Subject: Tray store for our curing lines

Hello,

We install and maintain curing lines for panel makers, and build the handling equipment ourselves. When the press at the end stops, the oven must still empty, and its trays have nowhere to go. We need a vertical tray accumulator and dispenser that stands in the line, takes trays in one at a time, stores them above it and gives them out again. The order doesn't matter. We need six a year.

The oven holds thirty trays, so the store must too. A tray is 1,380 mm across the line, 1,100 mm along it and 60 mm high with its panel, and weighs 25 kg loaded. Its flat underside may be carried anywhere. Nothing may touch the top, and each stored tray needs 40 mm of clear air above it. Trays arrive and leave 535 mm above the floor, up to 20 mm off centre, one every 10 seconds.

You have 3.0 m across the line, 2.5 m along it and 4.7 m of height, with no pit. We cut the line's conveyors back to suit. Empty, the machine may weigh 1,700 kg, for the truck that sets it down. Floors are up to 20 mm out of level. The halls are dusty, at 5 to 40 °C. Supply is 480 V three-phase, 2 kW. The store stands inside the line's fence, whose gate switch must stop it. Trays must stay up when the power fails, and the stop functions must reach PL d to ISO 13849-1.

Our workshop does steel fabrication and fitting. Its milling machine takes nothing longer than half a metre, so a welded frame can't be machined afterwards. Wear parts should come from an ordinary bearing dealer, and one fitter with hand tools must be able to retension the machine on site. Please aim for a works cost of $40,000 each, without tooling made for this machine.

Regards

The designer's answer:

## What thirty trays ask for

Thirty trays of 25 kg are 750 kg, or 375 kg on each side if the trays are held by their edges. Each level needs 60 mm for the tray, 40 mm of air and a support. At about 115 mm a level the stack is some 3.4 m tall, and it starts above a line at 535 mm. The height limit of 4.7 m therefore rules the layout.

## Where the empty shelves go

A rigid rack on a hoist is the simplest store. Empty, its top shelf waits at the line and the other 3.3 m hang below, which needs a pit. That rules it out.

Shelves on endless chains can turn round a sprocket under the line and go back up. I use two towers with a front and a rear chain each, and thirty short angle flights on every chain. Four flights lift a tray off the line by its edges. Running backward, they set it down again, last in, first out.

The empty flights rise inside the columns. The return chain runs at 917 mm from the machine's middle and the flights reach 113.5 mm further, to 1,031 mm. A 300 mm wide tube with its inner face at 765 mm leaves 29 mm there; a 250 mm tube would have its wall in the way. Load doesn't set this section, so the wall is 5 mm. Walls of 10 mm would add about 460 kg over four columns and break the mass limit.

## Flight pitch and chain

Lugs sit on outer links, so flights can only stand an even number of pitches apart. With 12B-1 chain (19.05 mm), four pitches leave 8 mm of air. Six give 114.3 - 60 - 8 = 46 mm. Eight would add 1.1 m of height, which is too much. Thirty steps are 3,429 mm of travel.

A full store asks 375 kg x 9.81 x 0.091 m = 335 N m of each head shaft. The flights' own weight and their friction bring it to an estimated 460 N m. That is 2.5 kN a chain; with 0.3 kN of pre-tension it is 2.8 kN, a tenth of the 28.9 kN breaking load.

## Keeping a flight level

A flight pulls its chain out of line. Its leg therefore bears on a second pair of lugs two pitches below its screws. The screws' nuts are shoes that run in T-slots of the chain guide. They have 0.5 mm of play over 38 mm, so the blade tilts less than a degree even on a slack chain.

Flights are sliced from 100 x 75 x 8 angle, 56 mm wide. If a tray rocks on two of them, 123 N at 92 mm gives 19 MPa at the root. There are 120 in a machine, and a sawn slice needs no press tool.

The guides are polyethylene in 900 mm lengths. One screw fixes each length; the other three sit in slots with 3 mm of travel each way. The farthest is 540 mm from the fixed screw and moves about 2 mm for 18 K.

## Two drives, lined up after welding

One motor with a cross shaft would keep the towers level mechanically. It needs two bevel boxes lined up over 1.65 m on a frame that can't be machined. I give each tower its own gearmotor instead, and the encoders keep them in step. A flight sensor on each side checks this at every step.

Each motor is 0.75 kW at 1,740 rpm with a ratio of 158: 11 rpm, 105 mm/s and 600 N m against the 460 needed. Its 10 N m spring brake holds 1,580 N m at the head shaft. The drive bracket sits in slots and on 0 to 6 mm of shims, and a roller-chain coupling takes up what is left. Only the small drive plate has a milled seat.

The head shaft is bought 50 mm keyed C45 shafting in UCF210 flange bearings. With 2.8 kN at 112 mm from the bearing and 460 N m of torque, the keyed section sees about 45 MPa.

## The conveyor between the flights

The flights must pass beside whatever carries the tray. Two chain strands 1,040 mm apart leave 76 mm between rail and flight tip. A narrow roller bed would fit too, but needs a row of driven rollers.

A tray with its gap is about 1.5 m of travel. At 290 mm/s that takes 5.2 s, and the lift step adds 1.1 s. Half the speed would miss the 10 s. The 0.37 kW motor gives 57 N m, far more than one tray needs.

Parked flights wait 27 mm under the carrying level. After a step, the lowest blades leave 20 mm above the next tray.

Side guides stand 1,400 mm apart and open to 1,428 mm at their ends. Their tops flare for a tray that comes down.

## A cap that lets the stack through

The top tray reaches 3,998 mm, level with the cap. The cap is therefore a ring round the stack, 235 mm clear in front and 130 mm behind. The head shafts stand above the columns, outside the trays' width. Open slots in their plates let each shaft drop in with its sprockets on.

## How it is made

At six a year the steel pieces we make are sawn tube and angle, laser-cut plate, bent sheet or turned bar. A plastics shop saws and routes the polyethylene guides and wear strips from bar. Tube walls of 5 mm are too thin for M8 threads, so parts held by M8 or larger bolts mostly sit on tapped pads or weld studs. Gearmotors, shafts, bearings, sprockets, chains and all electrical parts are bought.

## Stopping and wiring

Both stop buttons, the gate switch and two limit sensors a tower trip a safety relay. It removes the lift inverters' torque and drops two contactors in series, so that the brakes close. Cables run in ducts and clips along the frame; only those to the cabinet door flex, in loops held on both sides of the hinge.

## Building and servicing it

The frame is welded, painted and levelled on its feet. Chain guides, head shafts and lined-up gearmotors follow, then the tail shafts on their slides. Flights are screwed to the chains on the bench. The chains are lowered through the columns, led into the guides, closed and tensioned. Side guides, conveyor, cabinet and wiring come last. To retension, a fitter slackens four clamp bolts on each slide and turns an M20 jack screw.

## Check against the brief

- **Thirty trays, tops untouched:** met, thirty flights a chain, and the blades above stay 46 mm off each stored tray's top.
- **40 mm of air:** met, 46 mm under the blades.
- **535 mm level:** met, 535.6 mm, set at the feet.
- **20 mm off centre:** 23 mm at nominal sizes, where the flights' legs begin. The 3 mm to spare depends on how true the frame is welded, so the drawing must first set a tolerance for the columns' inner faces; to be checked on each machine.
- **10 s a tray:** 6.3 s before ramps; to be tested.
- **Room:** met, 2,649 mm across, 2,207 mm along and 4,254 mm high. The cabinet door misses it: opened square, it brings the width to 3.47 m, past the 3.0 m. Is that space free for service, or must the cabinet move?
- **No pit:** met. Flights pass 55 mm above the floor, or 30 mm with the take-up at its lowest.
- **1,700 kg:** estimated at 1,480 kg; to be weighed. The model's data still state 1,330 kg, which is too low for the truck; the weighed figure must replace it.
- **Floor 20 mm out:** met, a foot extends 46 mm.
- **5 to 40 °C:** met for the guides' growth if they are cut to size at about 20 °C. The columns' tapped holes set where they sit, so the temperature at fitting doesn't matter: at 40 °C the farthest slot has moved 2.2 mm of its 3 mm (2 x 20 / 18) and each length has grown 3.7 mm into a gap of 5 mm (2.2 x 900 / 540). How warm the inverters get in their closed cabinet at 40 °C must still be checked.
- **Dust:** the cabinet has a foam seal, to be tested; the chains run open, and how often they then need cleaning and oil is still to be settled.
- **480 V, 2 kW:** the lifts need 2 x 530 W at their shafts, about 1.5 kW with losses, and run in turn with the conveyor; to be measured.
- **Power failure:** met, the brake holds over four times the load. It acts through the gearbox, the coupling and the chains, so a break in one of these is not covered; the bars of the next point must deal with it whenever someone reaches under the stack.
- **Reaching under the stack:** missed. Bars on the frame must first stand beneath the lowest tray, and the model has none. Between the carrying level and that tray they have 114.3 - 27 = 87 mm of height. If all 750 kg fall, each tray drops 46 mm further than the one below and lands on its panel; over thirty trays that is 4.9 kJ (25 x 9.81 x 0.046 x 435 gaps). Still to be worked out are whether the trays bear this or the bars must catch the flights instead, what section the bars need and where they rest. Release waits until they are drawn and sized.
- **Gate switch, PL d:** the gate is wired in; PL d is to be validated.
- **Dealer's wear parts:** partly missed. Bearings, sprockets and conveyor chains are standard. The lift chains have lugs to order and come as a matched set of four, and the guides and the conveyor's wear strips are special profiles. Will the buyer stock a spare set of each?
- **Hand tools:** met for retensioning. The head bearings need a platform.
- **No machining after welding:** met.
- **$40,000, no special tooling:** not costed; parts and hours must be added up before release. Sawn flights, stock tube and bought keyed shafting serve it. No steel piece needs a die or mould. Extruding the guides' T-slotted profile would need a die, so a plastics shop machines it from bar; the workshop's mill is too short.

Three more points stay open. The towers stay level only by control: how far they may part before a tray slides off, and what stops them sooner, must be worked out before release. A full store leaves about 2 mm of slack at the tail sprockets, and more as the chains wear; the most that the tail teeth allow must be calculated, as it sets when to retension. Using the 25 mm of take-up left for wear costs 45 of the 68 mm before the limit past a full store trips. The lifts' overrun has to fit in the 23 mm that remain, which isn't shown yet.

design.py (build123d, millimetres) builds the pieces and their assembly, and ends with product, the parts list, where each made piece names the folder of its shop programs. Its other words: bodies: what moves as one, the first standing still; joins: how the copies of a body hold; joints: a tree, each at 0 in the pose drawn; couples: gears, screws, belts and cables; cables: drawn only; order: each copy with the way it comes from, and how far; show: about six seconds of the product at work; yearly: how many are made in a year; spec: the ratings, loads, sizes and flows of such a product; drives: what moves each axis; tools: tool points with their payload. Part 1 of 4:

FILE: design.py
"""Vertical tray accumulator and dispenser: two chain towers lift trays off a two-strand conveyor and give them out again."""

import math
from collections import namedtuple

from build123d import *


SIDES = ENDS = (-1, 1)  # left and right; front and rear
CORNERS = [(s, e) for s in SIDES for e in ENDS]
UP, DOWN, LEFT, RIGHT, FRONT, REAR = (0, 0, 1), (0, 0, -1), (-1, 0, 0), (1, 0, 0), (0, -1, 0), (0, 1, 0)
ON, UNDER = (Align.CENTER, Align.CENTER, Align.MIN), (Align.CENTER, Align.CENTER, Align.MAX)

# ---------------------------------------------------------------- frame
HEIGHT, BASE_TOP = 4000, 410
TUBE, WALL = 100, 5  # EN 10219 hollow sections, corner radius twice the wall
PLATE, THICK_PLATE, THIN_PLATE = 15, 20, 5
COLUMN_W, COLUMN_D, COLUMN_X, CHAIN_Y = 300, 150, 915, 510
COLUMN_SLANT = 12  # the foot of a column is sawn aslant to clear the tail sprocket
COLUMN_FOOT = BASE_TOP - TUBE
INNER_X, OUTER_X = COLUMN_X - COLUMN_W / 2, COLUMN_X + COLUMN_W / 2
INNER_Y, OUTER_Y = CHAIN_Y - COLUMN_D / 2, CHAIN_Y + COLUMN_D / 2
FRAME_W, BASE_D = 2 * (OUTER_X + TUBE), 2 * (OUTER_Y + TUBE)
SIDE_X, BEAM_Y = OUTER_X + TUBE / 2, OUTER_Y + TUBE / 2
CAP_FRONT, CAP_REAR, CAP_H, CAP_REAR_W = -885, 840, 120, 160
CAP_SIDE_L = CAP_REAR - CAP_FRONT - THIN_PLATE
LEG, LEG_FOOT, LEG_PLATE = 90, 95, 25
FOOT, FOOT_SOCKET, FOOT_SOCKET_H, STUD, STUD_L, STUD_CHAMFER = 170, 35, 20, 24, 126, 2
ANCHOR, ANCHOR_AT = 14, 67  # three M12 floor anchors a foot lie outside the frame, where a long bit and a socket reach them
# a foot's stud is turned by its flats, 3 a turn, while its plate stays anchored; a set screw in its groove keeps it in the socket
STUD_TIP, STUD_TIP_L, STUD_GROOVE, STUD_GROOVE_W, STUD_WAIST, STUD_WAIST_L, STUD_FLATS = 16, 22, 12, 9, 20, 12, 17
FOOT_BORE, FOOT_GRUB, FOOT_GRUB_L, FOOT_GRUB_Z = STUD_TIP + 0.5, 8, 10, FOOT_SOCKET_H / 2
TIE_W, TIE_Z = 50, (650, 1700)  # ties between the front and rear columns
VENT, CHAMFER = 6, 1
CLEARANCE = {4: 4.5, 5: 5.5, 8: 9, 10: 11, 12: 13.5}
COUNTERSINK, SUNK = {5: 11.6, 6: 13.8}, 0.2  # ISO 10642 heads lie so far under the face
WeldStud = namedtuple("WeldStud", "d length flange flange_h neck")
FRAME_STUD = WeldStud(8, 20, 9, 1, 2)  # ISO 13918 PT
EARTH_STUD = WeldStud(6, 16, 16, 2, 3)  # its wide, bare flange seats the whole ring of a tag
STUD_HOLE = 10  # the tubes' walls are too thin for M8: rails and cabinet sit on studs, welded through a template

# ---------------------------------------------------------------- chains and sprockets
Chain = namedtuple("Chain", "pitch roller inner outer pin width height plate tooth")
LIFT_CHAIN = Chain(19.05, 12.07, 11.68, 15.62, 5.72, 22.7, 16.13, 1.8, 11.1)  # ISO 606 12B-1, straight plates
CONVEYOR_CHAIN = Chain(15.875, 10.16, 9.65, 13.28, 5.08, 19.6, 14.73, 1.5, 9.1)  # ISO 606 10B-1, straight plates
SMALL_CHAIN = Chain(12.7, 8.51, 7.75, 11.3, 4.45, 17, 11.8, 1.5, 7.2)  # ISO 606 08B, in the conveyor's coupling
Key = namedtuple("Key", "width height length sunk hub screw screw_l")  # DIN 6885 A, depths in shaft and hub, and the hub's set screw
KEYS = {50: Key(14, 9, 56, 5.5, 3.8, 10, 16), 40: Key(12, 8, 70, 5, 3.3, 10, 16), 25: Key(8, 7, 25, 4, 3.3, 6, 12)}


def pitch_radius(chain, teeth):
    return chain.pitch / 2 / math.sin(math.pi / teeth)


# ---------------------------------------------------------------- lift
SHAFT, SHAFT_X, TAIL_Z = 50, 826, 262
LIFT_TEETH, LIFT_RUN, LIFT_HUB, LIFT_HUB_L = 30, 203, 90, 63  # the run is counted in pitches
HEAD_Z = TAIL_Z + LIFT_RUN * LIFT_CHAIN.pitch
CHAIN_X = SHAFT_X - pitch_radius(LIFT_CHAIN, LIFT_TEETH)
HUB_Y = CHAIN_Y + (LIFT_CHAIN.tooth - LIFT_HUB_L) / 2  # middle of a sprocket's hub
FLIGHT_REACH, FLIGHT_LEG, FLIGHT_T, FLIGHT_W, FLIGHT_RISE = 100, 75, 8, 56, 35  # rise: from the bolts up to the blade's top
FLIGHT_EVERY, TOP_LINK, FLIGHTS = 6, 96, 30
FLIGHT_PITCH = FLIGHT_EVERY * LIFT_CHAIN.pitch
FLIGHT_LINKS = [TOP_LINK - FLIGHT_EVERY * k for k in range(FLIGHTS)]
HEEL = 2  # pitches below its screws a flight's leg bears on a second pair of lugs, whose rollers press on the guide's rib
RISING = [k for k in FLIGHT_LINKS if k >= HEEL]  # wholly on the working run
RETURNING = [k for k in FLIGHT_LINKS if k < HEEL]
FLAG_LINK, FLAG_W = TOP_LINK - 218, 100  # half a loop behind, a wider flight stays on the return run and alone trips the limit sensors
WORKING_LINKS = range(4, LIFT_RUN)
LUG_H, LUG_W, LUG_SPAN, LUG_HOLE = 13.5, 18, 38.1, 6.6  # ISO 606 K1 bent lugs on both sides
TOP_FLIGHT_Z, PARK_Z = TAIL_Z + (TOP_LINK + 0.5) * LIFT_CHAIN.pitch + FLIGHT_RISE, 509  # parked, four flights wait 27 under the conveyor's level
GUIDE_W, GUIDE_T, GUIDE_RIB_W, GUIDE_RIB = 96, 20, 10.5, 4
GUIDE_L, GUIDE_Z, GUIDE_SCARF = 900, range(385, 3200, 905), 30  # short lengths with slanted gaps, as the plastic grows with heat
GUIDE_SCREWS = [(39 * (-1) ** k, 45 + 270 * k) for k in range(4)]
GUIDE_FIXED, TRACK_SLOT = GUIDE_SCREWS[1], 6  # one screw fixes each length; the others sit snug in slots and let it grow
# two shoes hold each flight back in the guide's T-slots with 0.5 of play: its blade stays level within a degree, however slack the chain
T_SLOT_THROAT, T_SLOT_LIP, T_SLOT_W, T_SLOT_D = 11.5, 5, 23, 12
T_SLOT_BEAD = 8  # on each outer lip: its scarfed end gathers the shoes of a flight that comes off the tail sprocket aslant on a slack chain
SHOE_FLATS, SHOE_HEAD, SHOE_FACE, SHOE_LEAD, SHOE_NECK, SHOE_NECK_L = 18, 5, 16, 30, 10, 27.3
FLIGHT_SCREW, SHOE_THREAD_L, SHOE_HOLE, SHOE_HOLE_L = 6, 13, 5, 17
HEAD_PLATE_W, HEAD_PLATE_UP, HEAD_PLATE_DOWN, SHAFT_CLEAR = 170, 75, 225, 66
HEAD_PLATE_IN = SHAFT_X - INNER_X - 2 * WALL  # its tongue stays within the column's face
DRIVE_Y, DRIVE_PLATE_W, DRIVE_PLATE_UP, LIFT_COUPLING_Y = 825, 230, 100, 740
GUSSET_L, GUSSET_H, GUSSET_X = 105, 160, 102
# each gearmotor is lined up with its shaft on the welded frame: 3.5 either way in slots or wide holes, and by 0 to 6 of shims
Shim = namedtuple("Shim", "length width slot")
SHIM, LIFT_SHIM, CONVEYOR_SHIM = 3, Shim(50, 50, 13), Shim(35, 30, 9)
DRIVE_FOOT_L, DRIVE_FOOT_Z, DRIVE_SLOT, DRIVE_PAD_W = 120, HEIGHT + THICK_PLATE + SHIM, 8, 50
DRIVE_BOLT_X, DRIVE_BOLT_Y = 75, (-95, -25)
DRIVE_BOLTS = [(k * DRIVE_BOLT_X, y) for k in (-1, 1) for y in DRIVE_BOLT_Y]
# take-up of the tail shaft
PAD_W, PAD_Z, SLIDE_W, SLIDE_DOWN, SLIDE_UP, TAKE_UP = 100, (430, 600), 150, 78, 372, 50
CLAMP_BOLTS = [(x, z) for x in (-28, 28) for z in (455, 575)]
JACK_LUG_W, JACK_LUG_D, JACK_LUG_Z, JACK_L = 70, 60, 665, 100
SLIDE_Y = INNER_Y - THICK_PLATE
JACK_Y = SLIDE_Y - PLATE / 2
# trays and their guides: a centred tray lies 68 deep on each blade, and still 45 when it has slid against the legs of the flights opposite
TRAY_W, TRAY_KG, TRAY_PLAY = 1380, 25, 10  # 1100 long and 60 high
SIDE_GUIDE_X, SIDE_GUIDE_L, SIDE_GUIDE_Z, SIDE_GUIDE_H, FLARE_L, FLARE, FLARE_ANGLE = TRAY_W / 2 + TRAY_PLAY, 780, 520, 230, 730, 70, 30
LEAD_IN, LEAD_IN_H, LEAD_IN_ANGLE = 55, 210, 15  # both ends open wider than the flights' legs, and lead in a tray that is 23 off centre
ARM_Y, ARM_W, ARM_T, ARM_BEND, ARM_DROP = 250, 80, 8, 12, 70  # arms behind the guides
ARM_BOLT, ARM_SLOT, ARM_PAD_L, ARM_PAD_X = 30, 10, 100, 1010
TIE_X, ARM_SLOT_X = OUTER_X - TIE_W / 2, ARM_PAD_X - SIDE_GUIDE_X - THIN_PLATE
TIE_VENTS = [(TIE_X - COLUMN_X, -COLUMN_D / 2, z - COLUMN_FOOT) for z in TIE_Z]  # each tie vents into a column as it is welded shut

Bearing = namedtuple("Bearing", "bore length width bolts hole flange height middle seat ring ring_l short outer grub grub_end grub_angles")  # both set screws miss the keyway
UCF210 = Bearing(50, 143, 112, [(x, y) for x in (-55.5, 55.5) for y in (-55.5, 55.5)], 16, 18, 40, 22, 90, 62.5, 51.6, 19, 24, 10, 9, (30, 150))
UCFL205 = Bearing(25, 130, 68, [(-49.5, 0), (49.5, 0)], 16, 14, 27, 16, 52, 33.7, 34.1, 14.3, 17, 6, 5, (-100, 20))

# roller-chain couplings in their orange covers
Coupling = namedtuple("Coupling", "chain teeth rows hub hub_l cover cover_w")
LIFT_COUPLING = Coupling(LIFT_CHAIN, 18, 19.46, 80, LIFT_HUB_L, 165, 92)
CONVEYOR_COUPLING = Coupling(SMALL_CHAIN, 16, 13.92, 50, 32, 100, 60)

# in-line helical gearmotors, measured back from the output shaft's shoulder
Gearmotor = namedtuple("Gearmotor", "shaft shaft_l key_at gears gears_end frame frame_end cowl_end rotor")
LIFT_DRIVE = Gearmotor(40, 80, 40, 50, 190, 156, 370, 455, 19)
CONVEYOR_DRIVE = Gearmotor(25, 60, 44.5, 42, 195, 134, 325, 398, 14)
LIFT_RATIO, CONVEYOR_RATIO = 158, 30
FLANGE, FLANGE_T, SPIGOT, FLANGE_PCD = 200, 16, 130, 165  # IEC 60072 FT165, tapped M10
SEAT = SPIGOT + 0.15  # a milled seat needs this play; the coupling takes it up
GEAR_WALL, SHIELD, PILOT = 10, 12, 12
LIFT_BOX_Z, LIFT_BOX_TOP, BRAKE_L, ENCODER_L = -280, 125, 48, 42
INVERTER_BOX_Z, INVERTER_BOX_L, INVERTER_BOX_W, INVERTER_BOX_Y = -275, 172, 112, (82, 158)
GEAR_FOOT, GEAR_FOOT_T, GEAR_BOLTS = 90, 16, [(y, z) for y in (-50, 50) for z in (-45, -155)]

# ---------------------------------------------------------------- conveyor
STRAND_X, CONVEYOR_Y, CONVEYOR_Z = 520, -768, 480
CONVEYOR_TEETH, CONVEYOR_RUN, CONVEYOR_HUB, CONVEYOR_HUB_L, CONVEYOR_SHAFT = 19, 96.5, 60, 32, 25
IDLER_Y = CONVEYOR_Y + CONVEYOR_RUN * CONVEYOR_CHAIN.pitch
CONVEYOR_HUB_X = STRAND_X + (CONVEYOR_CHAIN.tooth - CONVEYOR_HUB_L) / 2
RAIL_W, RAIL_H, RAIL_L = 50, 90, 1400
RAIL_Z, RAIL_SIDE = BASE_TOP + THIN_PLATE, STRAND_X + RAIL_W / 2
CLEAT_L, CLEAT_W, CLEAT_BOLT = 160, 60, 62
STRIP_W, STRIP_T, STRIP_RIB_W, STRIP_RIB = 44, 15, 8.5, 3
STRIP_L, STRIP_Y, STRIP_SCREWS = 698, (-700, 2), [(13, 150), (-13, 548)]
STRIP_FIXED = STRIP_SCREWS[0]  # the other screw sits snug in a slot and lets the strip grow
NOSE_OUT, NOSE_IN, NOSE_H, NOSE_CLEAR, BEARING_TILT = 65, 145, 110, 34, 35
IDLER_BOLT, IDLER_RING, IDLER_RING_L, IDLER_SLOT, SPACER = 16, 26, 18, 16, 30  # idlers and their slots
SPACER_L, SPACER_BORE = (RAIL_W - IDLER_RING_L) / 2, IDLER_BOLT + 0.5
GEARMOTOR_X, CONVEYOR_COUPLING_X = -770, -706
BRACKET_L, BRACKET_H, BRACKET_T, BRACKET_X, BRACKET_HOLE = 180, 150, 12, -870, 15
GEAR_WASHER, GEAR_WASHER_T = 23, 4  # DIN 6340 washers bridge the wide holes
BRACKET_Y = CONVEYOR_Y + GEAR_FOOT + SHIM
BRACKET_D = -BRACKET_Y - OUTER_Y
BRACKET_HOLES = [(BASE_TOP + BRACKET_H - CONVEYOR_Z - y, 0, GEARMOTOR_X + z - BRACKET_X) for y, z in GEAR_BOLTS]

# ---------------------------------------------------------------- shafts, measured from the machine's middle
# each is one length of keyed shafting, whose through keyway keeps the teeth of its sprockets in step
Shaft = namedtuple("Shaft", "d start end")
HEAD_SHAFT, TAIL_SHAFT, CROSS_SHAFT = Shaft(SHAFT, -660, 735), Shaft(SHAFT, -520, 520), Shaft(CONVEYOR_SHAFT, -702, 604)
LIFT_COUPLING_HUB_Y = LIFT_COUPLING_Y - (LIFT_COUPLING.rows - LIFT_CHAIN.tooth + LIFT_COUPLING.hub_l) / 2
CONVEYOR_COUPLING_HUB_X = -CONVEYOR_COUPLING_X - (CONVEYOR_COUPLING.rows - SMALL_CHAIN.tooth + CONVEYOR_COUPLING.hub_l) / 2

# ---------------------------------------------------------------- sensors
SENSOR, SENSOR_L, SENSOR_PLUG, SENSOR_GAP, SENSOR_NUT = 18, 75, 38, 5, 4  # IEC 60947-5-2 barrel M18 x 1, with its M12 plug
SENSOR_X, SENSOR_Z, SENSOR_Y, SENSOR_HOLE = 665, 490, 590, SENSOR + 0.5
SENSOR_BRACKET_W, SENSOR_BOLT, SENSOR_BOLT_Y = 45, 12, BEAM_Y - SENSOR_Y
SENSOR_FACE_Y = CHAIN_Y + FLIGHT_W / 2 + SENSOR_GAP
# the flag's leg reaches the limit sensors 20 past empty and 68 past full; using up the take-up lowers it by 45
LIMIT_X, LIMIT_Z = 935, (385, 3977)
LIMIT_FACE_Y = CHAIN_Y - FLAG_W / 2 - SENSOR_GAP
#: front overhang, slow down, in place (on both sides, which shows a skewed tray), rear overhang
EYE_Y, EYE_Z, EYE_W, EYE_H, EYE_T, EYE_BOLT = (-575, 420, 545, 575), 475, 20, 36, 12, 12.7
RIGHT_EYE_Y = EYE_Y[2]
STOP_Z, STOP_BOX_W, STOP_BOX_H, STOP_BOX_D, STOP_LID, STOP_BOLTS = 1656, 80, 110, 62, 24, [(-22, -36), (22, 36)]
HANGER_X, HANGER_Z, HANGER_DROP = -415, 385, 62
DUCT_W, DUCT_D, DUCT_WALL, RISER_X, RISER_Z, CROSS_DUCT_L = 80, 40, 3, -990, (700, 3780), 1300  # cable ducts behind the frame
PLUG_T, PLUG_SQUEEZE, PLUG_WAYS = 8, 0.6, {-25: 12, -8: 7, 8: 7, 25: 12}  # a rubber plug in each mouth grips the cables
CLIPS, CLIP_W, CLIP_T, CLIP_H, CLIP_ARM = {"Lead clip": 5, "Stop cable clip": 7, "Bundle clip": 10}, 10, 1.2, 2.6, 8  # nylon P-clips
COLUMN_CLIP_X, COLUMN_CLIP_Z, STOP_CLIP_Y, STOP_CLIP_Z = 1000, range(700, 3800, 600), -558, (700, 1250)
BEAM_CLIP_X, BEAM_CLIP_Z, RAIL_CLIP_Y, RAIL_CLIP_Z = range(-900, 1000, 600), 365, (-300, 250), 450

# ---------------------------------------------------------------- cabinet: x toward the machine's front, y up, z out of the back
CABINET_W, CABINET_H, CABINET_D, CABINET_Z, SKIN, LIP = 900, 1200, 320, 1190, 2, 35
END_LIP_W, RELIEF, RELIEF_D = CABINET_W - 2 * LIP - 1, 2.5, 6
DOOR_W, DOOR_H, DOOR_D, DOOR_GAP, GASKET_W, GASKET_T, GASKET_OUT = 870, 1160, 22, 6, 15, 8, 4
DOOR_FACE = CABINET_D + DOOR_GAP + DOOR_D
HINGE, HINGE_L, HINGE_END, HINGE_PIN, HINGE_LIFT, HINGE_RING, HINGE_Y = 14, 80, 5, 8, 29, 1, (-430, 0, 430)
HINGE_X = (DOOR_W + HINGE) / 2
ISOLATOR_AT = (330, 390)
# the door's face and all that is inside
LOCKS, LOCK_D, LOCK_FLAT, LOCK_L, LOCK_CAM = [(-383, -330), (-383, 330)], 19, 16, 30, 40
LOCK_HEAD, LOCK_HEAD_H, LOCK_PLUG, LOCK_KEY, LOCK_NUT = 23, 2.5, 13, 8, 3
LOCK_CAM_W, LOCK_CAM_T, LOCK_RAMP, LOCK_PULL = 16, 2, 12, 3.2
BUTTON_HOLE, NOTCH_W, NOTCH_TOP = 22.3, 3.2, 12.95  # IEC 60947-5-1, 22 mm, with the notch that keeps an operator from turning
OPERATOR_X, OPERATOR_Y = (-330, *range(-240, 181, 60)), 250
STOP_X, RESET_X, KEY_X, START_X, HALT_X, TOWER_X, LIFT_JOG_X, CONVEYOR_JOG_X, LAMP_X = OPERATOR_X
ISOLATOR_PLATE, ISOLATOR_PLATE_T, ISOLATOR_BODY, ISOLATOR_SHAFT, ISOLATOR_HOLE, ISOLATOR_SEAT = 64, 6, 58, 10, 12, 2
ISOLATOR_SCREWS = [(x, y) for x in (-24, 24) for y in (-24, 24)]
# the control leads and the isolator's two cables are clipped on both sides of the hinge, with a loop between
CABINET_CLIP, DOOR_LANES, DOOR_CLIP_Y, PANEL_LANES, PANEL_CLIP_Y = 10, (280, 330, 390), 120, (170, 330, 375), -20
CABINET_CLIP_ARM = CLIP_ARM + CABINET_CLIP / 2
DOOR_STRIP_L, DOOR_STRIP_W, DOOR_STRIP_T, DOOR_STRIP_X = 150, 20, 8, 325
HANG_STUDS = [(x, z - CABINET_Z) for x in (-350, 350) for z in TIE_Z]
BACKPLATE_W, BACKPLATE_H, BOSS, BOSS_L, BOSSES = 800, 920, 25, 16, [(x, y) for x in (-360, 360) for y in (-430, 430)]
PANEL_Z = SKIN + BOSS_L + THIN_PLATE
DIN_L, DIN_W, DIN_H, DIN_Y, DIN_SCREW = 640, 35, 7.5, (340, 130, -380), 300  # EN 60715 top-hat rail 35 x 7.5
Device = namedtuple("Device", "width height depth poles places")
BREAKER = Device(54, 90, 72, 3, [(220, 340)])
CONTACTOR = Device(45, 84, 92, 3, [(130, 340), (60, 340)])
SUPPLY = Device(40, 124, 115, 3, [(-40, 340)])
CONTROL_FUSE = Device(18, 90, 75, 2, [(-90, 340)])
SAFETY_RELAY = Device(45, 100, 115, 6, [(-140, 340)])
CONTROLLER = Device(130, 100, 75, 18, [(0, 130)])
LIFT_LANES = (-130, -230)  # brake relay, inverter and gland of each lift stand above one another
BRAKE_RELAY = Device(18, 90, 70, 2, [(x, 130) for x in LIFT_LANES])
SIGNAL_TERMINALS = Device(208, 56, 48, 26, [(0, -380)])
POWER_TERMINALS = Device(120, 56, 48, 12, [(220, -380)])  # the conveyor's four control cores, its phases and earth, the inlet's phases and earth
INVERTER_W, INVERTER_H, INVERTER_D, INVERTERS = 72, 174, 150, [(x, -110) for x in LIFT_LANES]
RESISTOR_W, RESISTOR_H, RESISTOR_D, RESISTORS = 40, 174, 22, [(-365, 295), (-365, 50)]  # by the wall, away from all plastic
EAR, EAR_T = 97, 3  # from the middle of an inverter or resistor to its screws
EARTH_AT, DOOR_EARTH_AT = [(270, -510), (360, -510)], (360, -490)
STRAP_X, STRAP_Y = -1260, 380  # in the machine's coordinates: the frame's own earth wire, from under the cabinet to the base
TAG_L, TAG_T, TAG_BARREL, TOOTHED_T = 17, 1, 5, 0.7
GLAND, GLANDS = 20, [(x, 110) for x in LIFT_LANES] + [(210, 45)]  # in the floor (x, z): left lift, right lift, conveyor
PORT, PORT_L, PORT_FLANGE, PORT_FLANGE_T, PORTS = 16, 15, 20, 4, [(-40, 190), (40, 190)]  # IEC 61076-2-101 M12 sockets: the fence's gate, the line
INLET, INLET_AT, INLET_FLANGE, INLET_FLANGE_T = 44, (290, 190), 75, 5
INLET_BOLTS = [(x, y) for x in (-30, 30) for y in (-30, 30)]
ENTRY_W, ENTRY_D, ENTRY_T, ENTRY_Z, ENTRY_PITCH, ENTRY_BOLT = 240, 44, 16, 45, 13, 110
ENTRY_WAYS = [(k - 6.5) * ENTRY_PITCH for k in range(14)]
INLET_L, STOP_CABLE_Z, STOP_LID_SCREWS = 14, 16, [(x, y) for x in (-33, 33) for y in (-48, 48)]
BARREL, BARREL_L, BEZEL, BEZEL_H, BLOCK_L = 22, 13, 29.5, 11, 47


# ---------------------------------------------------------------- middle lines of the bent sections
def flared(length, flare, angle):
    """The last two points of a side guide's middle line, which bends back at this length."""
    return [(THIN_PLATE / 2, length), (THIN_PLATE / 2 + flare * math.sin(math.radians(angle)), length + flare * math.cos(math.radians(angle)))]


SIDE_GUIDE_LINE = [(THIN_PLATE / 2, 0)] + flared(SIDE_GUIDE_H, FLARE, FLARE_ANGLE)
SIDE_GUIDE_END = flared(SIDE_GUIDE_L / 2, LEAD_IN, LEAD_IN_ANGLE)
SIDE_GUIDE_PLAN = [(x, -y) for x, y in reversed(SIDE_GUIDE_END)] + SIDE_GUIDE_END
ARM_LINE = [(ARM_T / 2, -ARM_DROP), (ARM_T / 2, ARM_T / 2), (ARM_SLOT_X + ARM_PAD_L / 2, ARM_T / 2)]
SHELL_HALF = [((CABINET_W - SKIN) / 2, SKIN / 2), ((CABINET_W - SKIN) / 2, CABINET_D - SKIN / 2), (CABINET_W / 2 - LIP, CABINET_D - SKIN / 2)]
SHELL_LINE = [(-x, z) for x, z in reversed(SHELL_HALF)] + SHELL_HALF

# ---------------------------------------------------------------- tapped holes, in each piece's own coordinates
Tap = namedtuple("Tap", "at along d depth pitch")
COARSE = {3: 0.5, 4: 0.7, 5: 0.8, 6: 1, 8: 1.25, 10: 1.5, 12: 1.75, 14: 2, 16: 2, 20: 2.5, 24: 3}


def taps(points, along, d, depth, pitch=None):
    return [Tap(tuple(p), along, d, depth, pitch or COARSE[d]) for p in points]


def polar(radius, angle):
    return radius * math.cos(math.radians(angle)), radius * math.sin(math.radians(angle))


SENSOR_BOLTS_X = [s * SENSOR_X + k * SENSOR_BOLT for s in SIDES for k in (-1, 1)]
FLANGE_BOLTS = [polar(FLANGE_PCD / 2, a) for a in (45, 135, 225, 315)]
COLUMN_TAPS = taps([(-COLUMN_W / 2, y, z0 + z - COLUMN_FOOT) for z0 in GUIDE_Z for y, z in GUIDE_SCREWS], RIGHT, 5, WALL)
FLANGE_TAPS = taps([(x, y, 0) for x, y in FLANGE_BOLTS], DOWN, 10, FLANGE_T)
STOP_BOX_TAPS = taps([(x, y, STOP_BOX_D) for x, y in STOP_LID_SCREWS], DOWN, 4, 16)
ENTRY_TAPS = taps([(k * ENTRY_BOLT, 0, 0) for k in (-1, 1)], UP, 5, ENTRY_T)
ISOLATOR_TAPS = taps([(x, y, -SKIN) for x, y in ISOLATOR_SCREWS], DOWN, 4, 14)
RAIL_TAPS = taps([(-x, y0 + y, RAIL_H / 2) for y0 in STRIP_Y for x, y in STRIP_SCREWS], DOWN, 5, WALL)
EYE_TAP_Z = [EYE_Z + k * EYE_BOLT - RAIL_Z - RAIL_H / 2 for k in (-1, 1)]
TAPPED = {
    "Front beam": taps([(x, 0, TUBE / 2) for x in SENSOR_BOLTS_X], DOWN, 5, WALL) + taps([(HANGER_X, -TUBE / 2, HANGER_Z - BASE_TOP + TUBE / 2)], REAR, 4, WALL),
    "Rear beam": taps([(x, -TUBE / 2, BEAM_CLIP_Z - BASE_TOP + TUBE / 2) for x in BEAM_CLIP_X], REAR, 4, WALL),
    "Leg plate": taps([(0, 0, LEG_PLATE)], DOWN, STUD, LEG_PLATE),
    "Foot socket": taps([(FOOT_SOCKET / 2, 0, FOOT_GRUB_Z)], LEFT, FOOT_GRUB, (FOOT_SOCKET - STUD_GROOVE) / 2),
    "Column": COLUMN_TAPS,
    "Switch column": COLUMN_TAPS + taps([(LIMIT_X - COLUMN_X, -COLUMN_D / 2, z - COLUMN_FOOT) for z in LIMIT_Z], REAR, SENSOR, WALL, 1)
    + taps([(COLUMN_CLIP_X - COLUMN_X, -COLUMN_D / 2, z - COLUMN_FOOT) for z in COLUMN_CLIP_Z], REAR, 4, WALL),
    "Stop column": COLUMN_TAPS + taps([(COLUMN_W / 2, y, STOP_Z + z - COLUMN_FOOT) for y, z in STOP_BOLTS], LEFT, 5, WALL)
    + taps([(COLUMN_W / 2, STOP_CLIP_Y + CHAIN_Y, z - COLUMN_FOOT) for z in STOP_CLIP_Z], LEFT, 4, WALL),
    "Arm pad": taps([(k * ARM_BOLT, 0, PLATE) for k in (-1, 1)], DOWN, 8, PLATE),
    "Head plate": taps([(x, y, PLATE) for x, y in UCF210.bolts], DOWN, 14, PLATE),
    "Drive pad": taps([(0, y, THICK_PLATE) for y in DRIVE_BOLT_Y], DOWN, 12, THICK_PLATE),
    "Flight shoe": taps([(0, 0, 0)], UP, FLIGHT_SCREW, SHOE_THREAD_L),
    "Take-up pad": taps([(x, z - PAD_Z[0], THICK_PLATE) for x, z in CLAMP_BOLTS], DOWN, 12, THICK_PLATE),
    "Take-up slide": taps([(x, y, PLATE) for x, y in UCF210.bolts], DOWN, 14, PLATE),
    "Jack lug": taps([(0, INNER_Y - JACK_Y, THICK_PLATE)], DOWN, 20, THICK_PLATE),
    "Right rail": RAIL_TAPS + taps([(RAIL_W / 2, RIGHT_EYE_Y, z) for z in EYE_TAP_Z], LEFT, 3, WALL),
    "Left rail": RAIL_TAPS + taps([(-RAIL_W / 2, y, z) for y in EYE_Y for z in EYE_TAP_Z], RIGHT, 3, WALL)
    + taps([(-RAIL_W / 2, y, RAIL_CLIP_Z - RAIL_Z - RAIL_H / 2) for y in RAIL_CLIP_Y], RIGHT, 4, WALL),
    "Nose plate": taps([(*polar(x, BEARING_TILT), PLATE) for x, _ in UCFL205.bolts], DOWN, 14, PLATE),
    "Door strip": taps([(x - CABINET_CLIP_ARM - DOOR_STRIP_X, 0, DOOR_STRIP_T) for x in DOOR_LANES], DOWN, 4, DOOR_STRIP_T),
    "Plate boss": taps([(0, 0, BOSS_L)], DOWN, 8, BOSS_L),
    "Backplate": taps([(k * DIN_SCREW, y, THIN_PLATE) for y in DIN_Y for k in (-1, 1)]
                      + [(x, y + k * EAR, THIN_PLATE) for x, y in INVERTERS + RESISTORS for k in (-1, 1)], DOWN, 5, THIN_PLATE)
    + taps([(x + CABINET_CLIP_ARM, PANEL_CLIP_Y, THIN_PLATE) for x in PANEL_LANES], DOWN, 4, THIN_PLATE),
}


def tap(rows):
    for t in rows:
        with Locations(Plane(t.at, z_dir=t.along)):
            Cylinder(t.d / 2, t.depth, align=ON, mode=Mode.SUBTRACT)


def hollow_section(plane, width, height, wall):
    with BuildSketch(plane) as section:
        RectangleRounded(width, height, 2 * wall)
        RectangleRounded(width - 2 * wall, height - 2 * wall, wall, mode=Mode.SUBTRACT)
    return section.sketch


def hexagon(plane, flats):
    with BuildSketch(plane) as outline:
        RegularPolygon(flats / 2, 6, major_radius=False)
    return outline.sketch


def bent_section(plane, line, thickness, radius=None):
    """A strip of sheet along its middle line; the inside radius is one thickness unless it is given."""
    with BuildSketch(plane) as section:
        with BuildLine():
            FilletPolyline(*line, radius=(radius or thickness) + thickness / 2)
        trace(line_width=thickness)
    return section.sketch


# ================================================================ frame
def mitred_tube(length, height=TUBE, both=True):
    """Frame tube along x, its outside toward -y; the -x end is mitred."""
    with BuildPart() as tube:
        extrude(hollow_section(Plane.YZ, TUBE, height, WALL), amount=length / 2, both=True)
        for end in ENDS if both else ENDS[:1]:
            split(bisect_by=Plane((end * (length - TUBE) / 2, 0, 0), z_dir=(end, 1, 0)), keep=Keep.BOTTOM)
    return tube.part


def make_front_beam():
    with BuildPart() as beam:
        add(mitred_tube(FRAME_W))
        tap(TAPPED["Front beam"])
    return beam.part


def make_rear_beam():
    with BuildPart() as beam:
        add(mitred_tube(FRAME_W))
        tap(TAPPED["Rear beam"])
    return beam.part


def make_base_side():
    return mitred_tube(BASE_D)


def make_cap_front():
    with BuildPart() as beam:
        add(mitred_tube(FRAME_W, CAP_H))
        with Locations((0, 0, CAP_H / 2)):
            Hole(VENT / 2, WALL)  # vent for welding
    return beam.part


def make_cap_side():
    return mitred_tube(CAP_SIDE_L, CAP_H, both=False)


def make_cap_rear():
    with BuildPart() as beam:
        extrude(hollow_section(Plane.YZ, CAP_REAR_W, CAP_H, WALL), amount=OUTER_X, both=True)
        with Locations((0, 0, CAP_H / 2)):
            Hole(VENT / 2, WALL)  # vent for welding
    return beam.part


def make_tube_cap():
    with BuildPart() as cap:
        with BuildSketch():
            RectangleRounded(TUBE, CAP_H, 2 * WALL)
        extrude(amount=THIN_PLATE)
    return cap.part


def make_leg():
    with BuildPart() as leg:
        extrude(hollow_section(Plane.XY, LEG, LEG, WALL), amount=COLUMN_FOOT - LEG_FOOT)
    return leg.part


def make_leg_plate():
    with BuildPart() as plate:
        with BuildSketch():
            RectangleRounded(LEG, LEG, 2 * WALL)
        extrude(amount=LEG_PLATE)
        tap(TAPPED["Leg plate"])
    return plate.part


def make_foot_plate():
    """Its -x, -y corner lies under the frame."""
    with BuildPart() as plate:
        with BuildSketch():
            RectangleRounded(FOOT, FOOT, 3)
            with Locations(*[(s * ANCHOR_AT, e * ANCHOR_AT) for s, e in CORNERS[1:]]):
                Circle(ANCHOR / 2, mode=Mode.SUBTRACT)
        extrude(amount=PLATE)
    return plate.part


def make_foot_socket():
    with BuildPart() as socket:
        Cylinder(FOOT_SOCKET / 2, FOOT_SOCKET_H, align=ON)
        chamfer(socket.edges().filter_by(GeomType.CIRCLE), CHAMFER)
        Hole(FOOT_BORE / 2)
        tap(TAPPED["Foot socket"])
    return socket.part


def make_foot_stud():
    """Its greased tip stands on the foot plate."""
    thread_z = STUD_TIP_L + STUD_WAIST_L
    with BuildPart() as stud:
        with Locations((0, 0, thread_z)):
            Cylinder(STUD / 2, STUD_L - thread_z, align=ON)
        chamfer(stud.edges().filter_by(GeomType.CIRCLE), STUD_CHAMFER)
        with BuildSketch(Plane.XY.offset(STUD_TIP_L)):
            Circle(STUD_WAIST / 2)
            Rectangle(STUD, STUD_FLATS, mode=Mode.INTERSECT)
        extrude(amount=STUD_WAIST_L)
        Cylinder(STUD_TIP / 2, STUD_TIP_L, align=ON)
        chamfer(stud.edges().group_by(Axis.Z)[0], CHAMFER)
        with BuildSketch(Plane.XY.offset(FOOT_GRUB_Z)):
            Circle(STUD / 2)
            Circle(STUD_GROOVE / 2, mode=Mode.SUBTRACT)
        extrude(amount=STUD_GROOVE_W / 2, both=True, mode=Mode.SUBTRACT)
    return stud.part


def column(name):
    """The return run of a chain and its flights travel inside it; its -x face carries the chain guide."""
    with BuildPart() as tube:
        extrude(hollow_section(Plane.XY, COLUMN_W, COLUMN_D, WALL), amount=HEIGHT - COLUMN_FOOT)
        split(bisect_by=Plane((COLUMN_W / 2, 0, 0), z_dir=Vector(UP).rotate(Axis.Y, COLUMN_SLANT)), keep=Keep.TOP)
        tap(TAPPED[name])
    return tube.part


def make_column():
    return column("Column")


def make_switch_column():
    with BuildPart() as tube:
        add(column("Switch column"))
        with Locations(*[Plane(at, z_dir=FRONT) for at in TIE_VENTS]):
            Hole(VENT / 2, WALL)
    return tube.part


def make_stop_column():
    return column("Stop column")


def lying_tube(width, height, wall, length, rows=()):
    with BuildPart() as tube:
        extrude(hollow_section(Plane.XZ, width, height, wall), amount=length / 2, both=True)
        tap(rows)
    return tube.part


def make_tie():
    return lying_tube(TIE_W, TUBE, WALL, 2 * INNER_Y)


def make_cable_riser():
    return lying_tube(DUCT_W, DUCT_D, DUCT_WALL, RISER_Z[1] - RISER_Z[0])


def make_cross_duct():
    return lying_tube(DUCT_W, DUCT_D, DUCT_WALL, CROSS_DUCT_L)


def make_duct_plug():
    with BuildPart() as plug:
        with BuildSketch():
            RectangleRounded(DUCT_W - 2 * DUCT_WALL, DUCT_D - 2 * DUCT_WALL, DUCT_WALL)
            offset(amount=PLUG_SQUEEZE)
            for x, d in PLUG_WAYS.items():
                with Locations((x, 0)):
                    Circle(d / 2, mode=Mode.SUBTRACT)
        extrude(amount=PLUG_T)
    return plug.part


# ================================================================ lift
def make_head_plate():
    """Its +x edge is toward the opening."""
    with BuildPart() as plate:
        with BuildSketch() as outline:
            with Locations((0, (HEAD_PLATE_UP - HEAD_PLATE_DOWN) / 2)):
                Rectangle(HEAD_PLATE_W, HEAD_PLATE_UP + HEAD_PLATE_DOWN)
            with Locations((HEAD_PLATE_IN, HEIGHT - HEAD_Z)):
                Rectangle(HEAD_PLATE_W, HEAD_PLATE_DOWN, align=(Align.MIN, Align.MAX), mode=Mode.SUBTRACT)
            fillet(outline.vertices(), 8)
            with Locations((0, HEAD_PLATE_UP)):
                SlotCenterToCenter(2 * HEAD_PLATE_UP, SHAFT_CLEAR, rotation=90, mode=Mode.SUBTRACT)  # the shaft drops in with its sprockets on
        extrude(amount=PLATE)
        tap(TAPPED["Head plate"])
    return plate.part


def make_drive_plate():
    with BuildPart() as plate:
        with BuildSketch() as outline:
            with Locations((0, DRIVE_FOOT_Z - HEAD_Z)):
                Rectangle(DRIVE_PLATE_W, HEAD_Z - DRIVE_FOOT_Z + DRIVE_PLATE_UP, align=(Align.CENTER, Align.MIN))
            fillet(outline.vertices().group_by(Axis.Y)[-1], 5)
            Circle(SEAT / 2, mode=Mode.SUBTRACT)  # seat for the spigot of an IEC FT165 flange
            with Locations(*FLANGE_BOLTS):
                Circle(CLEARANCE[10] / 2, mode=Mode.SUBTRACT)
        extrude(amount=PLATE)
    return plate.part


def make_gusset():
    with BuildPart() as gusset:
        with BuildSketch():
            Polygon((0, 0), (GUSSET_L, 0), (GUSSET_L, 15), (15, GUSSET_H), (0, GUSSET_H), align=None)
        extrude(amount=THIN_PLATE)
    return gusset.part


def make_drive_foot():
    """Its edge at y = 0 is welded to the drive plate."""
    with BuildPart() as foot:
        with BuildSketch() as outline:
            Rectangle(DRIVE_PLATE_W, DRIVE_FOOT_L, align=(Align.CENTER, Align.MAX))
            fillet(outline.vertices().group_by(Axis.Y)[0], 5)
            with Locations(*DRIVE_BOLTS):
                SlotCenterToCenter(DRIVE_SLOT, CLEARANCE[12], mode=Mode.SUBTRACT)
        extrude(amount=PLATE)
    return foot.part


def make_drive_pad():
    with BuildPart() as pad:
        with BuildSketch():
            with Locations((0, PLATE)):
                RectangleRounded(DRIVE_PAD_W, DRIVE_FOOT_L + PLATE, 3, align=(Align.CENTER, Align.MAX))
        extrude(amount=THICK_PLATE)
        tap(TAPPED["Drive pad"])
    return pad.part


def make_take_up_pad():
    with BuildPart() as pad:
        with BuildSketch():
            RectangleRounded(PAD_W, PAD_Z[1] - PAD_Z[0], 3, align=(Align.CENTER, Align.MIN))
        extrude(amount=THICK_PLATE)
        tap(TAPPED["Take-up pad"])
    return pad.part


def make_take_up_slide():
    with BuildPart() as slide:
        with BuildSketch():
            with Locations((0, (SLIDE_UP - SLIDE_DOWN) / 2)):
                RectangleRounded(SLIDE_W, SLIDE_UP + SLIDE_DOWN, 15)
            Circle(SHAFT_CLEAR / 2, mode=Mode.SUBTRACT)
            with Locations(*[(x, z - TAIL_Z) for x, z in CLAMP_BOLTS]):
                SlotCenterToCenter(TAKE_UP, CLEARANCE[12], rotation=90, mode=Mode.SUBTRACT)
        extrude(amount=PLATE)
        tap(TAPPED["Take-up slide"])
    return slide.part


def make_jack_lug():
    with BuildPart() as lug:
        with BuildSketch() as outline:
            Rectangle(JACK_LUG_W, JACK_LUG_D, align=(Align.CENTER, Align.MIN))
            fillet(outline.vertices().group_by(Axis.Y)[-1], 15)
        extrude(amount=THICK_PLATE)
        tap(TAPPED["Jack lug"])
    return lug.part


def ribbed_outline(width, thickness, rib_w, rib, slot=()):
    """Section of a chain track: the rollers ride on the rib, the plates straddle it."""
    half = [(width / 2, 0), (width / 2, thickness), *slot, (rib_w / 2, thickness), (rib_w / 2, thickness + rib)]
    return half + [(-x, y) for x, y in reversed(half)]


def t_slot():
    flank = [(T_SLOT_THROAT / 2, 0), (T_SLOT_THROAT / 2, T_SLOT_LIP), (T_SLOT_W / 2, T_SLOT_LIP), (T_SLOT_W / 2, T_SLOT_D)]
    bead = [(T_SLOT_W / 2, 0), (T_SLOT_W / 2, -T_SLOT_BEAD), (T_SLOT_THROAT / 2, -T_SLOT_BEAD)]
    return [(LUG_SPAN / 2 + x, GUIDE_T - y) for x, y in bead + flank[1:] + [(-x, y) for x, y in reversed(flank)]]


def chain_track(outline, length, screws, fixed, scarf=0):
    """Both ends are sawn at the scarf, the rib's side lower: a lip's lower end so leads a shoe in behind it."""
    thickness = outline[1][1]
    with BuildPart() as track:
        with BuildSketch(Plane.XY.offset(-thickness)):
            Polygon(*outline, align=None)
        extrude(amount=length + 2 * thickness)
        for z, keep in ((0, Keep.TOP), (length, Keep.BOTTOM)):
            split(bisect_by=Plane((0, 0, z), z_dir=Vector(UP).rotate(Axis.X, -scarf)), keep=keep)
        with Locations(Plane((fixed[0], thickness, fixed[1]), z_dir=REAR)):
            CounterSinkHole(CLEARANCE[5] / 2, COUNTERSINK[5] / 2, counter_sink_angle=90)
        with BuildSketch(Plane.XZ.offset(-thickness)):
            with Locations(*[at for at in screws if at != fixed]):
                SlotCenterToCenter(TRACK_SLOT, CLEARANCE[5], rotation=90)
        extrude(amount=thickness, mode=Mode.SUBTRACT)
        chamfer(track.edges(Select.LAST).group_by(Axis.Y)[-1], (COUNTERSINK[5] - CLEARANCE[5]) / 2)
    return track.part


GUIDE_OUTLINE = ribbed_outline(GUIDE_W, GUIDE_T, GUIDE_RIB_W, GUIDE_RIB, t_slot())
STRIP_OUTLINE = ribbed_outline(STRIP_W, STRIP_T, STRIP_RIB_W, STRIP_RIB)


def make_chain_guide():
    return chain_track(GUIDE_OUTLINE, GUIDE_L, GUIDE_SCREWS, GUIDE_FIXED, GUIDE_SCARF)


def make_wear_strip():
    return chain_track(STRIP_OUTLINE, STRIP_L, STRIP_SCREWS, STRIP_FIXED)


def angle_slice(width):
    """Sawn from unequal angle, the short leg along x and the long one along y."""
    with BuildPart() as angle:
        with BuildSketch():
            Rectangle(FLIGHT_LEG, FLIGHT_T, align=Align.MIN)
            Rectangle(FLIGHT_T, FLIGHT_REACH, align=Align.MIN)
        extrude(amount=width / 2, both=True)
    return angle.part


def make_flight(width=FLIGHT_W):
    """The short leg is screwed to the lugs, with nothing proud of it to catch a tray; the long one carries the tray."""
    with BuildPart() as flight:
        add(angle_slice(width))
        with Locations(*[Plane((FLIGHT_RISE, FLIGHT_T, k * LUG_SPAN / 2), z_dir=REAR) for k in (-1, 1)]):
            CounterSinkHole(LUG_HOLE / 2, COUNTERSINK[FLIGHT_SCREW] / 2, counter_sink_angle=90)
    return flight.part


def make_limit_flag():
    return make_flight(FLAG_W)


def make_flight_shoe():
    """The nut of a flight's screw: its neck stands on the lug, and its head runs behind the lips of a T-slot."""
    with BuildPart() as shoe:
        extrude(hexagon(Plane.XY.offset(SHOE_NECK_L), SHOE_FLATS), amount=SHOE_HEAD)
        with Locations((0, 0, SHOE_NECK_L)):
            Cone(SHOE_FACE / 2, SHOE_FACE / 2 + SHOE_HEAD / math.tan(math.radians(SHOE_LEAD)), SHOE_HEAD, align=ON, mode=Mode.INTERSECT)
        Cylinder(SHOE_NECK / 2, SHOE_NECK_L, align=ON)
        Cylinder(SHOE_HOLE / 2, SHOE_HOLE_L, align=ON, mode=Mode.SUBTRACT)
        tap(TAPPED["Flight shoe"])
    return shoe.part


def make_side_guide():
    """Centres the tray between the flights; its top is flared for a tray that comes down."""
    with BuildPart() as guide:
        extrude(bent_section(Plane.XZ, SIDE_GUIDE_LINE, THIN_PLATE), amount=FLARE_L / 2, both=True)
        extrude(bent_section(Plane.XY, SIDE_GUIDE_PLAN, THIN_PLATE), amount=LEAD_IN_H, dir=UP)
    return guide.part


def make_guide_arm():
    with BuildPart() as arm:
        extrude(bent_section(Plane.XZ, ARM_LINE, ARM_T, ARM_BEND), amount=ARM_W / 2, both=True)
        with BuildSketch():
            with Locations(*[(ARM_SLOT_X + k * ARM_BOLT, 0) for k in (-1, 1)]):
                SlotCenterToCenter(ARM_SLOT, CLEARANCE[8])
        extrude(amount=ARM_T, mode=Mode.SUBTRACT)
    return arm.part


def make_arm_pad():
    with BuildPart() as pad:
        with BuildSketch():
            RectangleRounded(ARM_PAD_L, ARM_W, 3)
        extrude(amount=PLATE)
        tap(TAPPED["Arm pad"])
    return pad.part


# ================================================================ conveyor
def make_left_rail():
    return lying_tube(RAIL_W, RAIL_H, WALL, RAIL_L, TAPPED["Left rail"])


def make_right_rail():
    return lying_tube(RAIL_W, RAIL_H, WALL, RAIL_L, TAPPED["Right rail"])


def make_rail_cleat():
    with BuildPart() as cleat:
        with BuildSketch():
            RectangleRounded(CLEAT_L, CLEAT_W, 5)
            with GridLocations(2 * CLEAT_BOLT, 0, 2, 1):
                SlotCenterToCenter(4, STUD_HOLE, mode=Mode.SUBTRACT)
        extrude(amount=THIN_PLATE)
    return cleat.part


def rail_end_outline():
    with BuildSketch() as outline:
        with Locations(((NOSE_IN - NOSE_OUT) / 2, RAIL_Z - CONVEYOR_Z + NOSE_H / 2)):
            RectangleRounded(NOSE_IN + NOSE_OUT, NOSE_H, 5)
    return outline.sketch


def make_nose_plate():
    with BuildPart() as plate:
        with BuildSketch():
            add(rail_end_outline())
            with Locations((0, NOSE_H / 2)):
                SlotCenterToCenter(NOSE_H, NOSE_CLEAR, rotation=90, mode=Mode.SUBTRACT)  # the shaft drops in with its sprockets on
        extrude(amount=PLATE)
        tap(TAPPED["Nose plate"])
    return plate.part


def make_tail_plate():
    with BuildPart() as plate:
        with BuildSketch():
            add(rail_end_outline())
            SlotCenterToCenter(IDLER_SLOT, IDLER_BOLT + 1, mode=Mode.SUBTRACT)
        extrude(amount=PLATE)
    return plate.part


def make_idler_spacer():
    with BuildPart() as spacer:
        Cylinder(SPACER / 2, SPACER_L, align=ON)
        chamfer(spacer.edges().filter_by(GeomType.CIRCLE), CHAMFER)
        Hole(SPACER_BORE / 2)
    return spacer.part


def make_motor_bracket():
    """Unequal angle: the long leg along x takes the gearbox's foot, the short leg reaches back to the column."""
    with BuildPart() as bracket:
        with BuildSketch():
            Rectangle(BRACKET_H, BRACKET_T, align=Align.MIN)
            Rectangle(BRACKET_T, BRACKET_D, align=Align.MIN)
        extrude(amount=BRACKET_L / 2, both=True)
        with Locations(*[Plane(at, z_dir=FRONT) for at in BRACKET_HOLES]):
            Hole(BRACKET_HOLE / 2, BRACKET_T)
    return bracket.part


def make_sensor_bracket():
    """Cut from the flights' angle; it stands on its short leg."""
    with BuildPart() as bracket:
        add(angle_slice(SENSOR_BRACKET_W))
        with Locations(*[Plane((SENSOR_BOLT_Y, FLIGHT_T, k * SENSOR_BOLT), z_dir=REAR) for k in (-1, 1)]):
            Hole(CLEARANCE[5] / 2)
        with Locations(Plane((FLIGHT_T, SENSOR_Z - BASE_TOP, 0), z_dir=RIGHT)):
            Hole(SENSOR_HOLE / 2)
    return bracket.part


# ================================================================ cabinet
def make_cabinet_shell():
    with BuildPart() as shell:
        extrude(bent_section(Plane.XZ, SHELL_LINE, SKIN), amount=CABINET_H / 2 - SKIN, both=True)
        with Locations(*[(x, y, SKIN) for x, y in HANG_STUDS]):
            Hole(STUD_HOLE / 2, SKIN)
    return shell.part


def cabinet_end():
    """Roof or floor, lying on z = 0, its lip standing up at y = CABINET_D."""
    with BuildPart() as end:
        with BuildSketch():
            RectangleRounded(CABINET_W, CABINET_D, 2 * SKIN, align=(Align.CENTER, Align.MIN))
            with Locations((0, CABINET_D)):
                Rectangle(END_LIP_W + 2 * RELIEF, 2 * RELIEF_D, mode=Mode.SUBTRACT)  # the seam with the shell fills these bend reliefs
        extrude(amount=SKIN)
        y, z = CABINET_D - SKIN / 2, SKIN / 2
        extrude(bent_section(Plane.YZ, [(CABINET_D - RELIEF_D, z), (y, z), (y, LIP)], SKIN), amount=END_LIP_W / 2, both=True)
    return end.part


def make_cabinet_roof():
    return cabinet_end()

def make_cabinet_floor():
    with BuildPart() as floor:
        add(cabinet_end())
        with BuildSketch():
            with Locations(*[(-x, z) for x, z in GLANDS]):
                Circle((GLAND + 0.4) / 2)
            with Locations(*[(-x, z) for x, z in PORTS]):
                Circle((PORT + 0.2) / 2)
            with Locations((-INLET_AT[0], INLET_AT[1])):
                Circle(INLET / 2 + 1)
                with Locations(*INLET_BOLTS):
                    Circle(CLEARANCE[5] / 2)
            with Locations((0, ENTRY_Z)):
                RectangleRounded(2 * ENTRY_BOLT - 24, ENTRY_D - 20, 4)
                with GridLocations(2 * ENTRY_BOLT, 0, 2, 1):
                    Circle(CLEARANCE[5] / 2)
        extrude(amount=SKIN, mode=Mode.SUBTRACT)
    return floor.part


def operator_hole():
    with BuildSketch() as hole:
        Circle(BUTTON_HOLE / 2)
        Rectangle(NOTCH_W, NOTCH_TOP, align=(Align.CENTER, Align.MIN))
    return hole.sketch


def make_door():
    """A shallow pan, its face on z = 0 and its flanges toward -z."""
    with BuildPart() as door:
        # the reliefs at the four corners are welded shut and dressed when the hinges go on, so that the sealing edge runs all round
        for plane, span, length in ((Plane.XZ, DOOR_W, DOOR_H), (Plane.YZ, DOOR_H, DOOR_W)):
            u, face = (span - SKIN) / 2, -SKIN / 2
            extrude(bent_section(plane, [(-u, -DOOR_D), (-u, face), (u, face), (u, -DOOR_D)], SKIN), amount=length / 2 - 2 * SKIN, both=True)
        with BuildSketch():
            with Locations(*[(x, OPERATOR_Y) for x in OPERATOR_X]):
                add(operator_hole())
            with Locations(ISOLATOR_AT):
                Circle(ISOLATOR_HOLE / 2)
                with Locations(*ISOLATOR_SCREWS):
                    Circle(CLEARANCE[4] / 2)
        extrude(amount=-SKIN, mode=Mode.SUBTRACT)
        with BuildSketch(mode=Mode.PRIVATE) as lock_hole:
            Circle((LOCK_D + 0.3) / 2)
            Rectangle(2 * LOCK_D, LOCK_FLAT + 0.3, mode=Mode.INTERSECT)  # two flats keep a lock from turning
        with BuildSketch():
            with Locations(*LOCKS):
                add(lock_hole.sketch)
        extrude(amount=-SKIN, mode=Mode.SUBTRACT)
    return door.part


def make_door_strip():
    """Welded inside the door for the cables' clips."""
    with BuildPart() as strip:
        with BuildSketch():
            RectangleRounded(DOOR_STRIP_L, DOOR_STRIP_W, 3)
        extrude(amount=DOOR_STRIP_T)
        tap(TAPPED["Door strip"])
    return strip.part


def make_plate_boss():
    with BuildPart() as boss:
        Cylinder(BOSS / 2, BOSS_L, align=ON)
        chamfer(boss.edges().filter_by(GeomType.CIRCLE), CHAMFER)
        tap(TAPPED["Plate boss"])
    return boss.part


def make_backplate():
    with BuildPart() as plate:
        with BuildSketch():
            RectangleRounded(BACKPLATE_W, BACKPLATE_H, 10)
            with Locations(*BOSSES):
                Circle(5, mode=Mode.SUBTRACT)
        extrude(amount=THIN_PLATE)
        tap(TAPPED["Backplate"])
    return plate.part


# ================================================================ bought: shafts, chains, sprockets, bearings, couplings
def make_keyed_shaft(shaft):
    """Along x, the keyway on top."""
    key, length = KEYS[shaft.d], shaft.end - shaft.start
    with BuildPart() as bar:
        with BuildSketch(Plane.YZ.offset(shaft.start)):
            Circle(shaft.d / 2)
        extrude(amount=length)
        chamfer(bar.edges().filter_by(GeomType.CIRCLE), CHAMFER)
        with BuildSketch(Plane.YZ.offset(shaft.start)):
            with Locations((0, shaft.d / 2)):
                Rectangle(key.width, 2 * key.sunk)
        extrude(amount=length, mode=Mode.SUBTRACT)
    return bar.part


def link_place(chain, teeth, run, link):
    """Middle of a link in a loop round two equal sprockets at x = 0 and x = run pitches; x is its travel, y points out of the loop."""
    r, span = pitch_radius(chain, teeth), run * chain.pitch

    def pin(k):
        k %= 2 * run + teeth
        if k < run:
            return Vector(k * chain.pitch, r)
        if k < run + teeth / 2:
            return Vector(span, 0) + Vector(polar(r, 90 - (k - run) * 360 / teeth))
        if k < 2 * run + teeth / 2:
            return Vector(span - (k - run - teeth / 2) * chain.pitch, -r)
        return Vector(polar(r, -90 - (k - 2 * run - teeth / 2) * 360 / teeth))

    p, q = pin(link), pin(link + 1)
    return Location((p + q) / 2, (0, 0, math.degrees(math.atan2(q.Y - p.Y, q.X - p.X))))


def lift_link(link):
    return link_place(LIFT_CHAIN, LIFT_TEETH, LIFT_RUN, link)


def inner_link(chain):
    with BuildPart() as link:
        with BuildSketch(Plane.XY.offset(chain.inner / 2), Plane.XY.offset(-chain.outer / 2)):
            SlotCenterToCenter(chain.pitch, chain.height)
        extrude(amount=(chain.outer - chain.inner) / 2)
        with GridLocations(chain.pitch, 0, 2, 1):
            Cylinder(chain.roller / 2, chain.inner)
            Cylinder(chain.pin / 2 + 0.1, chain.width, mode=Mode.SUBTRACT)
    return link.solid()


def outer_link(chain):
    inside = chain.outer / 2 + 0.05
    with BuildPart() as link:
        with BuildSketch(Plane.XY.offset(inside), Plane.XY.offset(-inside - chain.plate)):
            SlotCenterToCenter(chain.pitch, chain.height)
        extrude(amount=chain.plate)
        with GridLocations(chain.pitch, 0, 2, 1):
            Cylinder(chain.pin / 2, chain.width)
    return link.solid()


def chain_links(chain, teeth, run, links):
    kinds = outer_link(chain), inner_link(chain)
    return [kinds[k % 2].moved(link_place(chain, teeth, run, k)) for k in links]


def chain_lugs(links):
    """The two bent lugs of each of these outer links."""
    inside, edge, t = LIFT_CHAIN.outer / 2 + 0.05, LIFT_CHAIN.height / 2 + 0.02, LIFT_CHAIN.plate
    with BuildPart() as lugs:
        with BuildSketch(Plane.YZ):
            Polygon((edge, inside), (LUG_H, inside), (LUG_H, FLIGHT_W / 2), (LUG_H - t, FLIGHT_W / 2), (LUG_H - t, inside + t), (edge, inside + t), align=None)
        extrude(amount=LUG_W / 2, both=True)
        with Locations(Plane((0, LUG_H, LUG_SPAN / 2), z_dir=REAR)):
            Hole(LUG_HOLE / 2)
        mirror(about=Plane.XY)
    return [lug.moved(lift_link(k)) for k in links for lug in lugs.solids()]


def flight_lugs(flights):
    return chain_lugs([k - below for k in flights for below in (0, HEEL)])


def strands(parts, ends=ENDS):
    return [part.moved(Pos(0, 0, e * CHAIN_Y)) for e in ends for part in parts]


# The four chains of both towers are matched in length within 1, so that opposite flights stay level up to the top
def make_lift_chain_run():
    return Compound(strands(chain_links(LIFT_CHAIN, LIFT_TEETH, LIFT_RUN, WORKING_LINKS)))


def make_lift_chain():
    rest = [k for k in range(2 * LIFT_RUN + LIFT_TEETH) if k not in WORKING_LINKS]
    return Compound(strands(chain_links(LIFT_CHAIN, LIFT_TEETH, LIFT_RUN, rest) + flight_lugs(RETURNING)) + strands(chain_lugs([FLAG_LINK]), ENDS[:1]))


def make_lift_chain_lugs():
    return Compound(strands(flight_lugs(RISING)))


def make_conveyor_chain():
    return Compound(chain_links(CONVEYOR_CHAIN, CONVEYOR_TEETH, CONVEYOR_RUN, range(round(2 * CONVEYOR_RUN + CONVEYOR_TEETH))))


def toothed_wheel(chain, teeth, hub, length):
    """ISO 606 teeth centred on z = 0, a gap toward +x, the hub toward +z."""
    r, half = pitch_radius(chain, teeth), chain.tooth / 2
    tips, seat = r + 0.22 * chain.pitch, 0.51 * chain.roller
    root, taper = tips - chain.pitch / 2, 0.13 * chain.pitch
    opening = math.radians(70 - 45 / teeth)
    x, y = r - seat * math.cos(opening), seat * math.sin(opening)
    flank = (tips + 1, y + (tips + 1 - x) / math.tan(opening))
    with BuildSketch() as gap:
        with BuildLine():
            ThreePointArc((x, y), (r - seat, 0), (x, -y))
            Polyline((x, -y), (flank[0], -flank[1]), flank, (x, y))
        make_face()
    with BuildPart() as wheel:
        with BuildSketch(Plane.XZ):
            Polygon((0, -half), (root, -half), (tips, taper - half), (tips, half - taper), (root, half), (0, half), align=None)
        revolve(axis=Axis.Z)
        with BuildSketch():
            with PolarLocations(0, teeth):
                add(gap.sketch)
        extrude(amount=half, both=True, mode=Mode.SUBTRACT)
        with Locations((0, 0, -half)):
            Cylinder(hub / 2, length, align=ON)
    return wheel.part


def hub_taps(chain, bore, hub, length):
    """One set screw bears on the key, one on the shaft."""
    key, z = KEYS[bore], (length - chain.tooth) / 2
    return taps([(hub / 2, 0, z)], LEFT, key.screw, (hub - bore) / 2) + taps([(0, hub / 2, z)], FRONT, key.screw, (hub - bore) / 2)


def keyed_wheel(chain, teeth, bore, hub, length):
    key = KEYS[bore]
    with BuildPart() as wheel:
        add(toothed_wheel(chain, teeth, hub, length))
        with BuildSketch(Plane.XY.offset(-chain.tooth / 2)):
            Circle(bore / 2)
            Rectangle(bore / 2 + key.hub, key.width, align=(Align.MIN, Align.CENTER))
        extrude(amount=length, mode=Mode.SUBTRACT)
        tap([t._replace(depth=hub / 2) for t in hub_taps(chain, bore, hub, length)])
    return wheel.part


def make_lift_sprocket():
    return keyed_wheel(LIFT_CHAIN, LIFT_TEETH, SHAFT, LIFT_HUB, LIFT_HUB_L)


def make_conveyor_sprocket():
    return keyed_wheel(CONVEYOR_CHAIN, CONVEYOR_TEETH, CONVEYOR_SHAFT, CONVEYOR_HUB, CONVEYOR_HUB_L)


def make_idler_sprocket():
    with BuildPart() as wheel:
        add(toothed_wheel(CONVEYOR_CHAIN, CONVEYOR_TEETH, 40, CONVEYOR_CHAIN.tooth))
        Cylinder(20, 12)  # outer ring of its sealed ball bearing
        Hole(IDLER_RING / 2 + 0.05)
    return wheel.part


def make_idler_ring():
    with BuildPart() as ring:
        Cylinder(IDLER_RING / 2, IDLER_RING_L)
        Hole(IDLER_BOLT / 2 + 0.1)
    return ring.part


def make_coupling_hub(coupling, bore):
    return keyed_wheel(coupling.chain, coupling.teeth, bore, coupling.hub, coupling.hub_l)
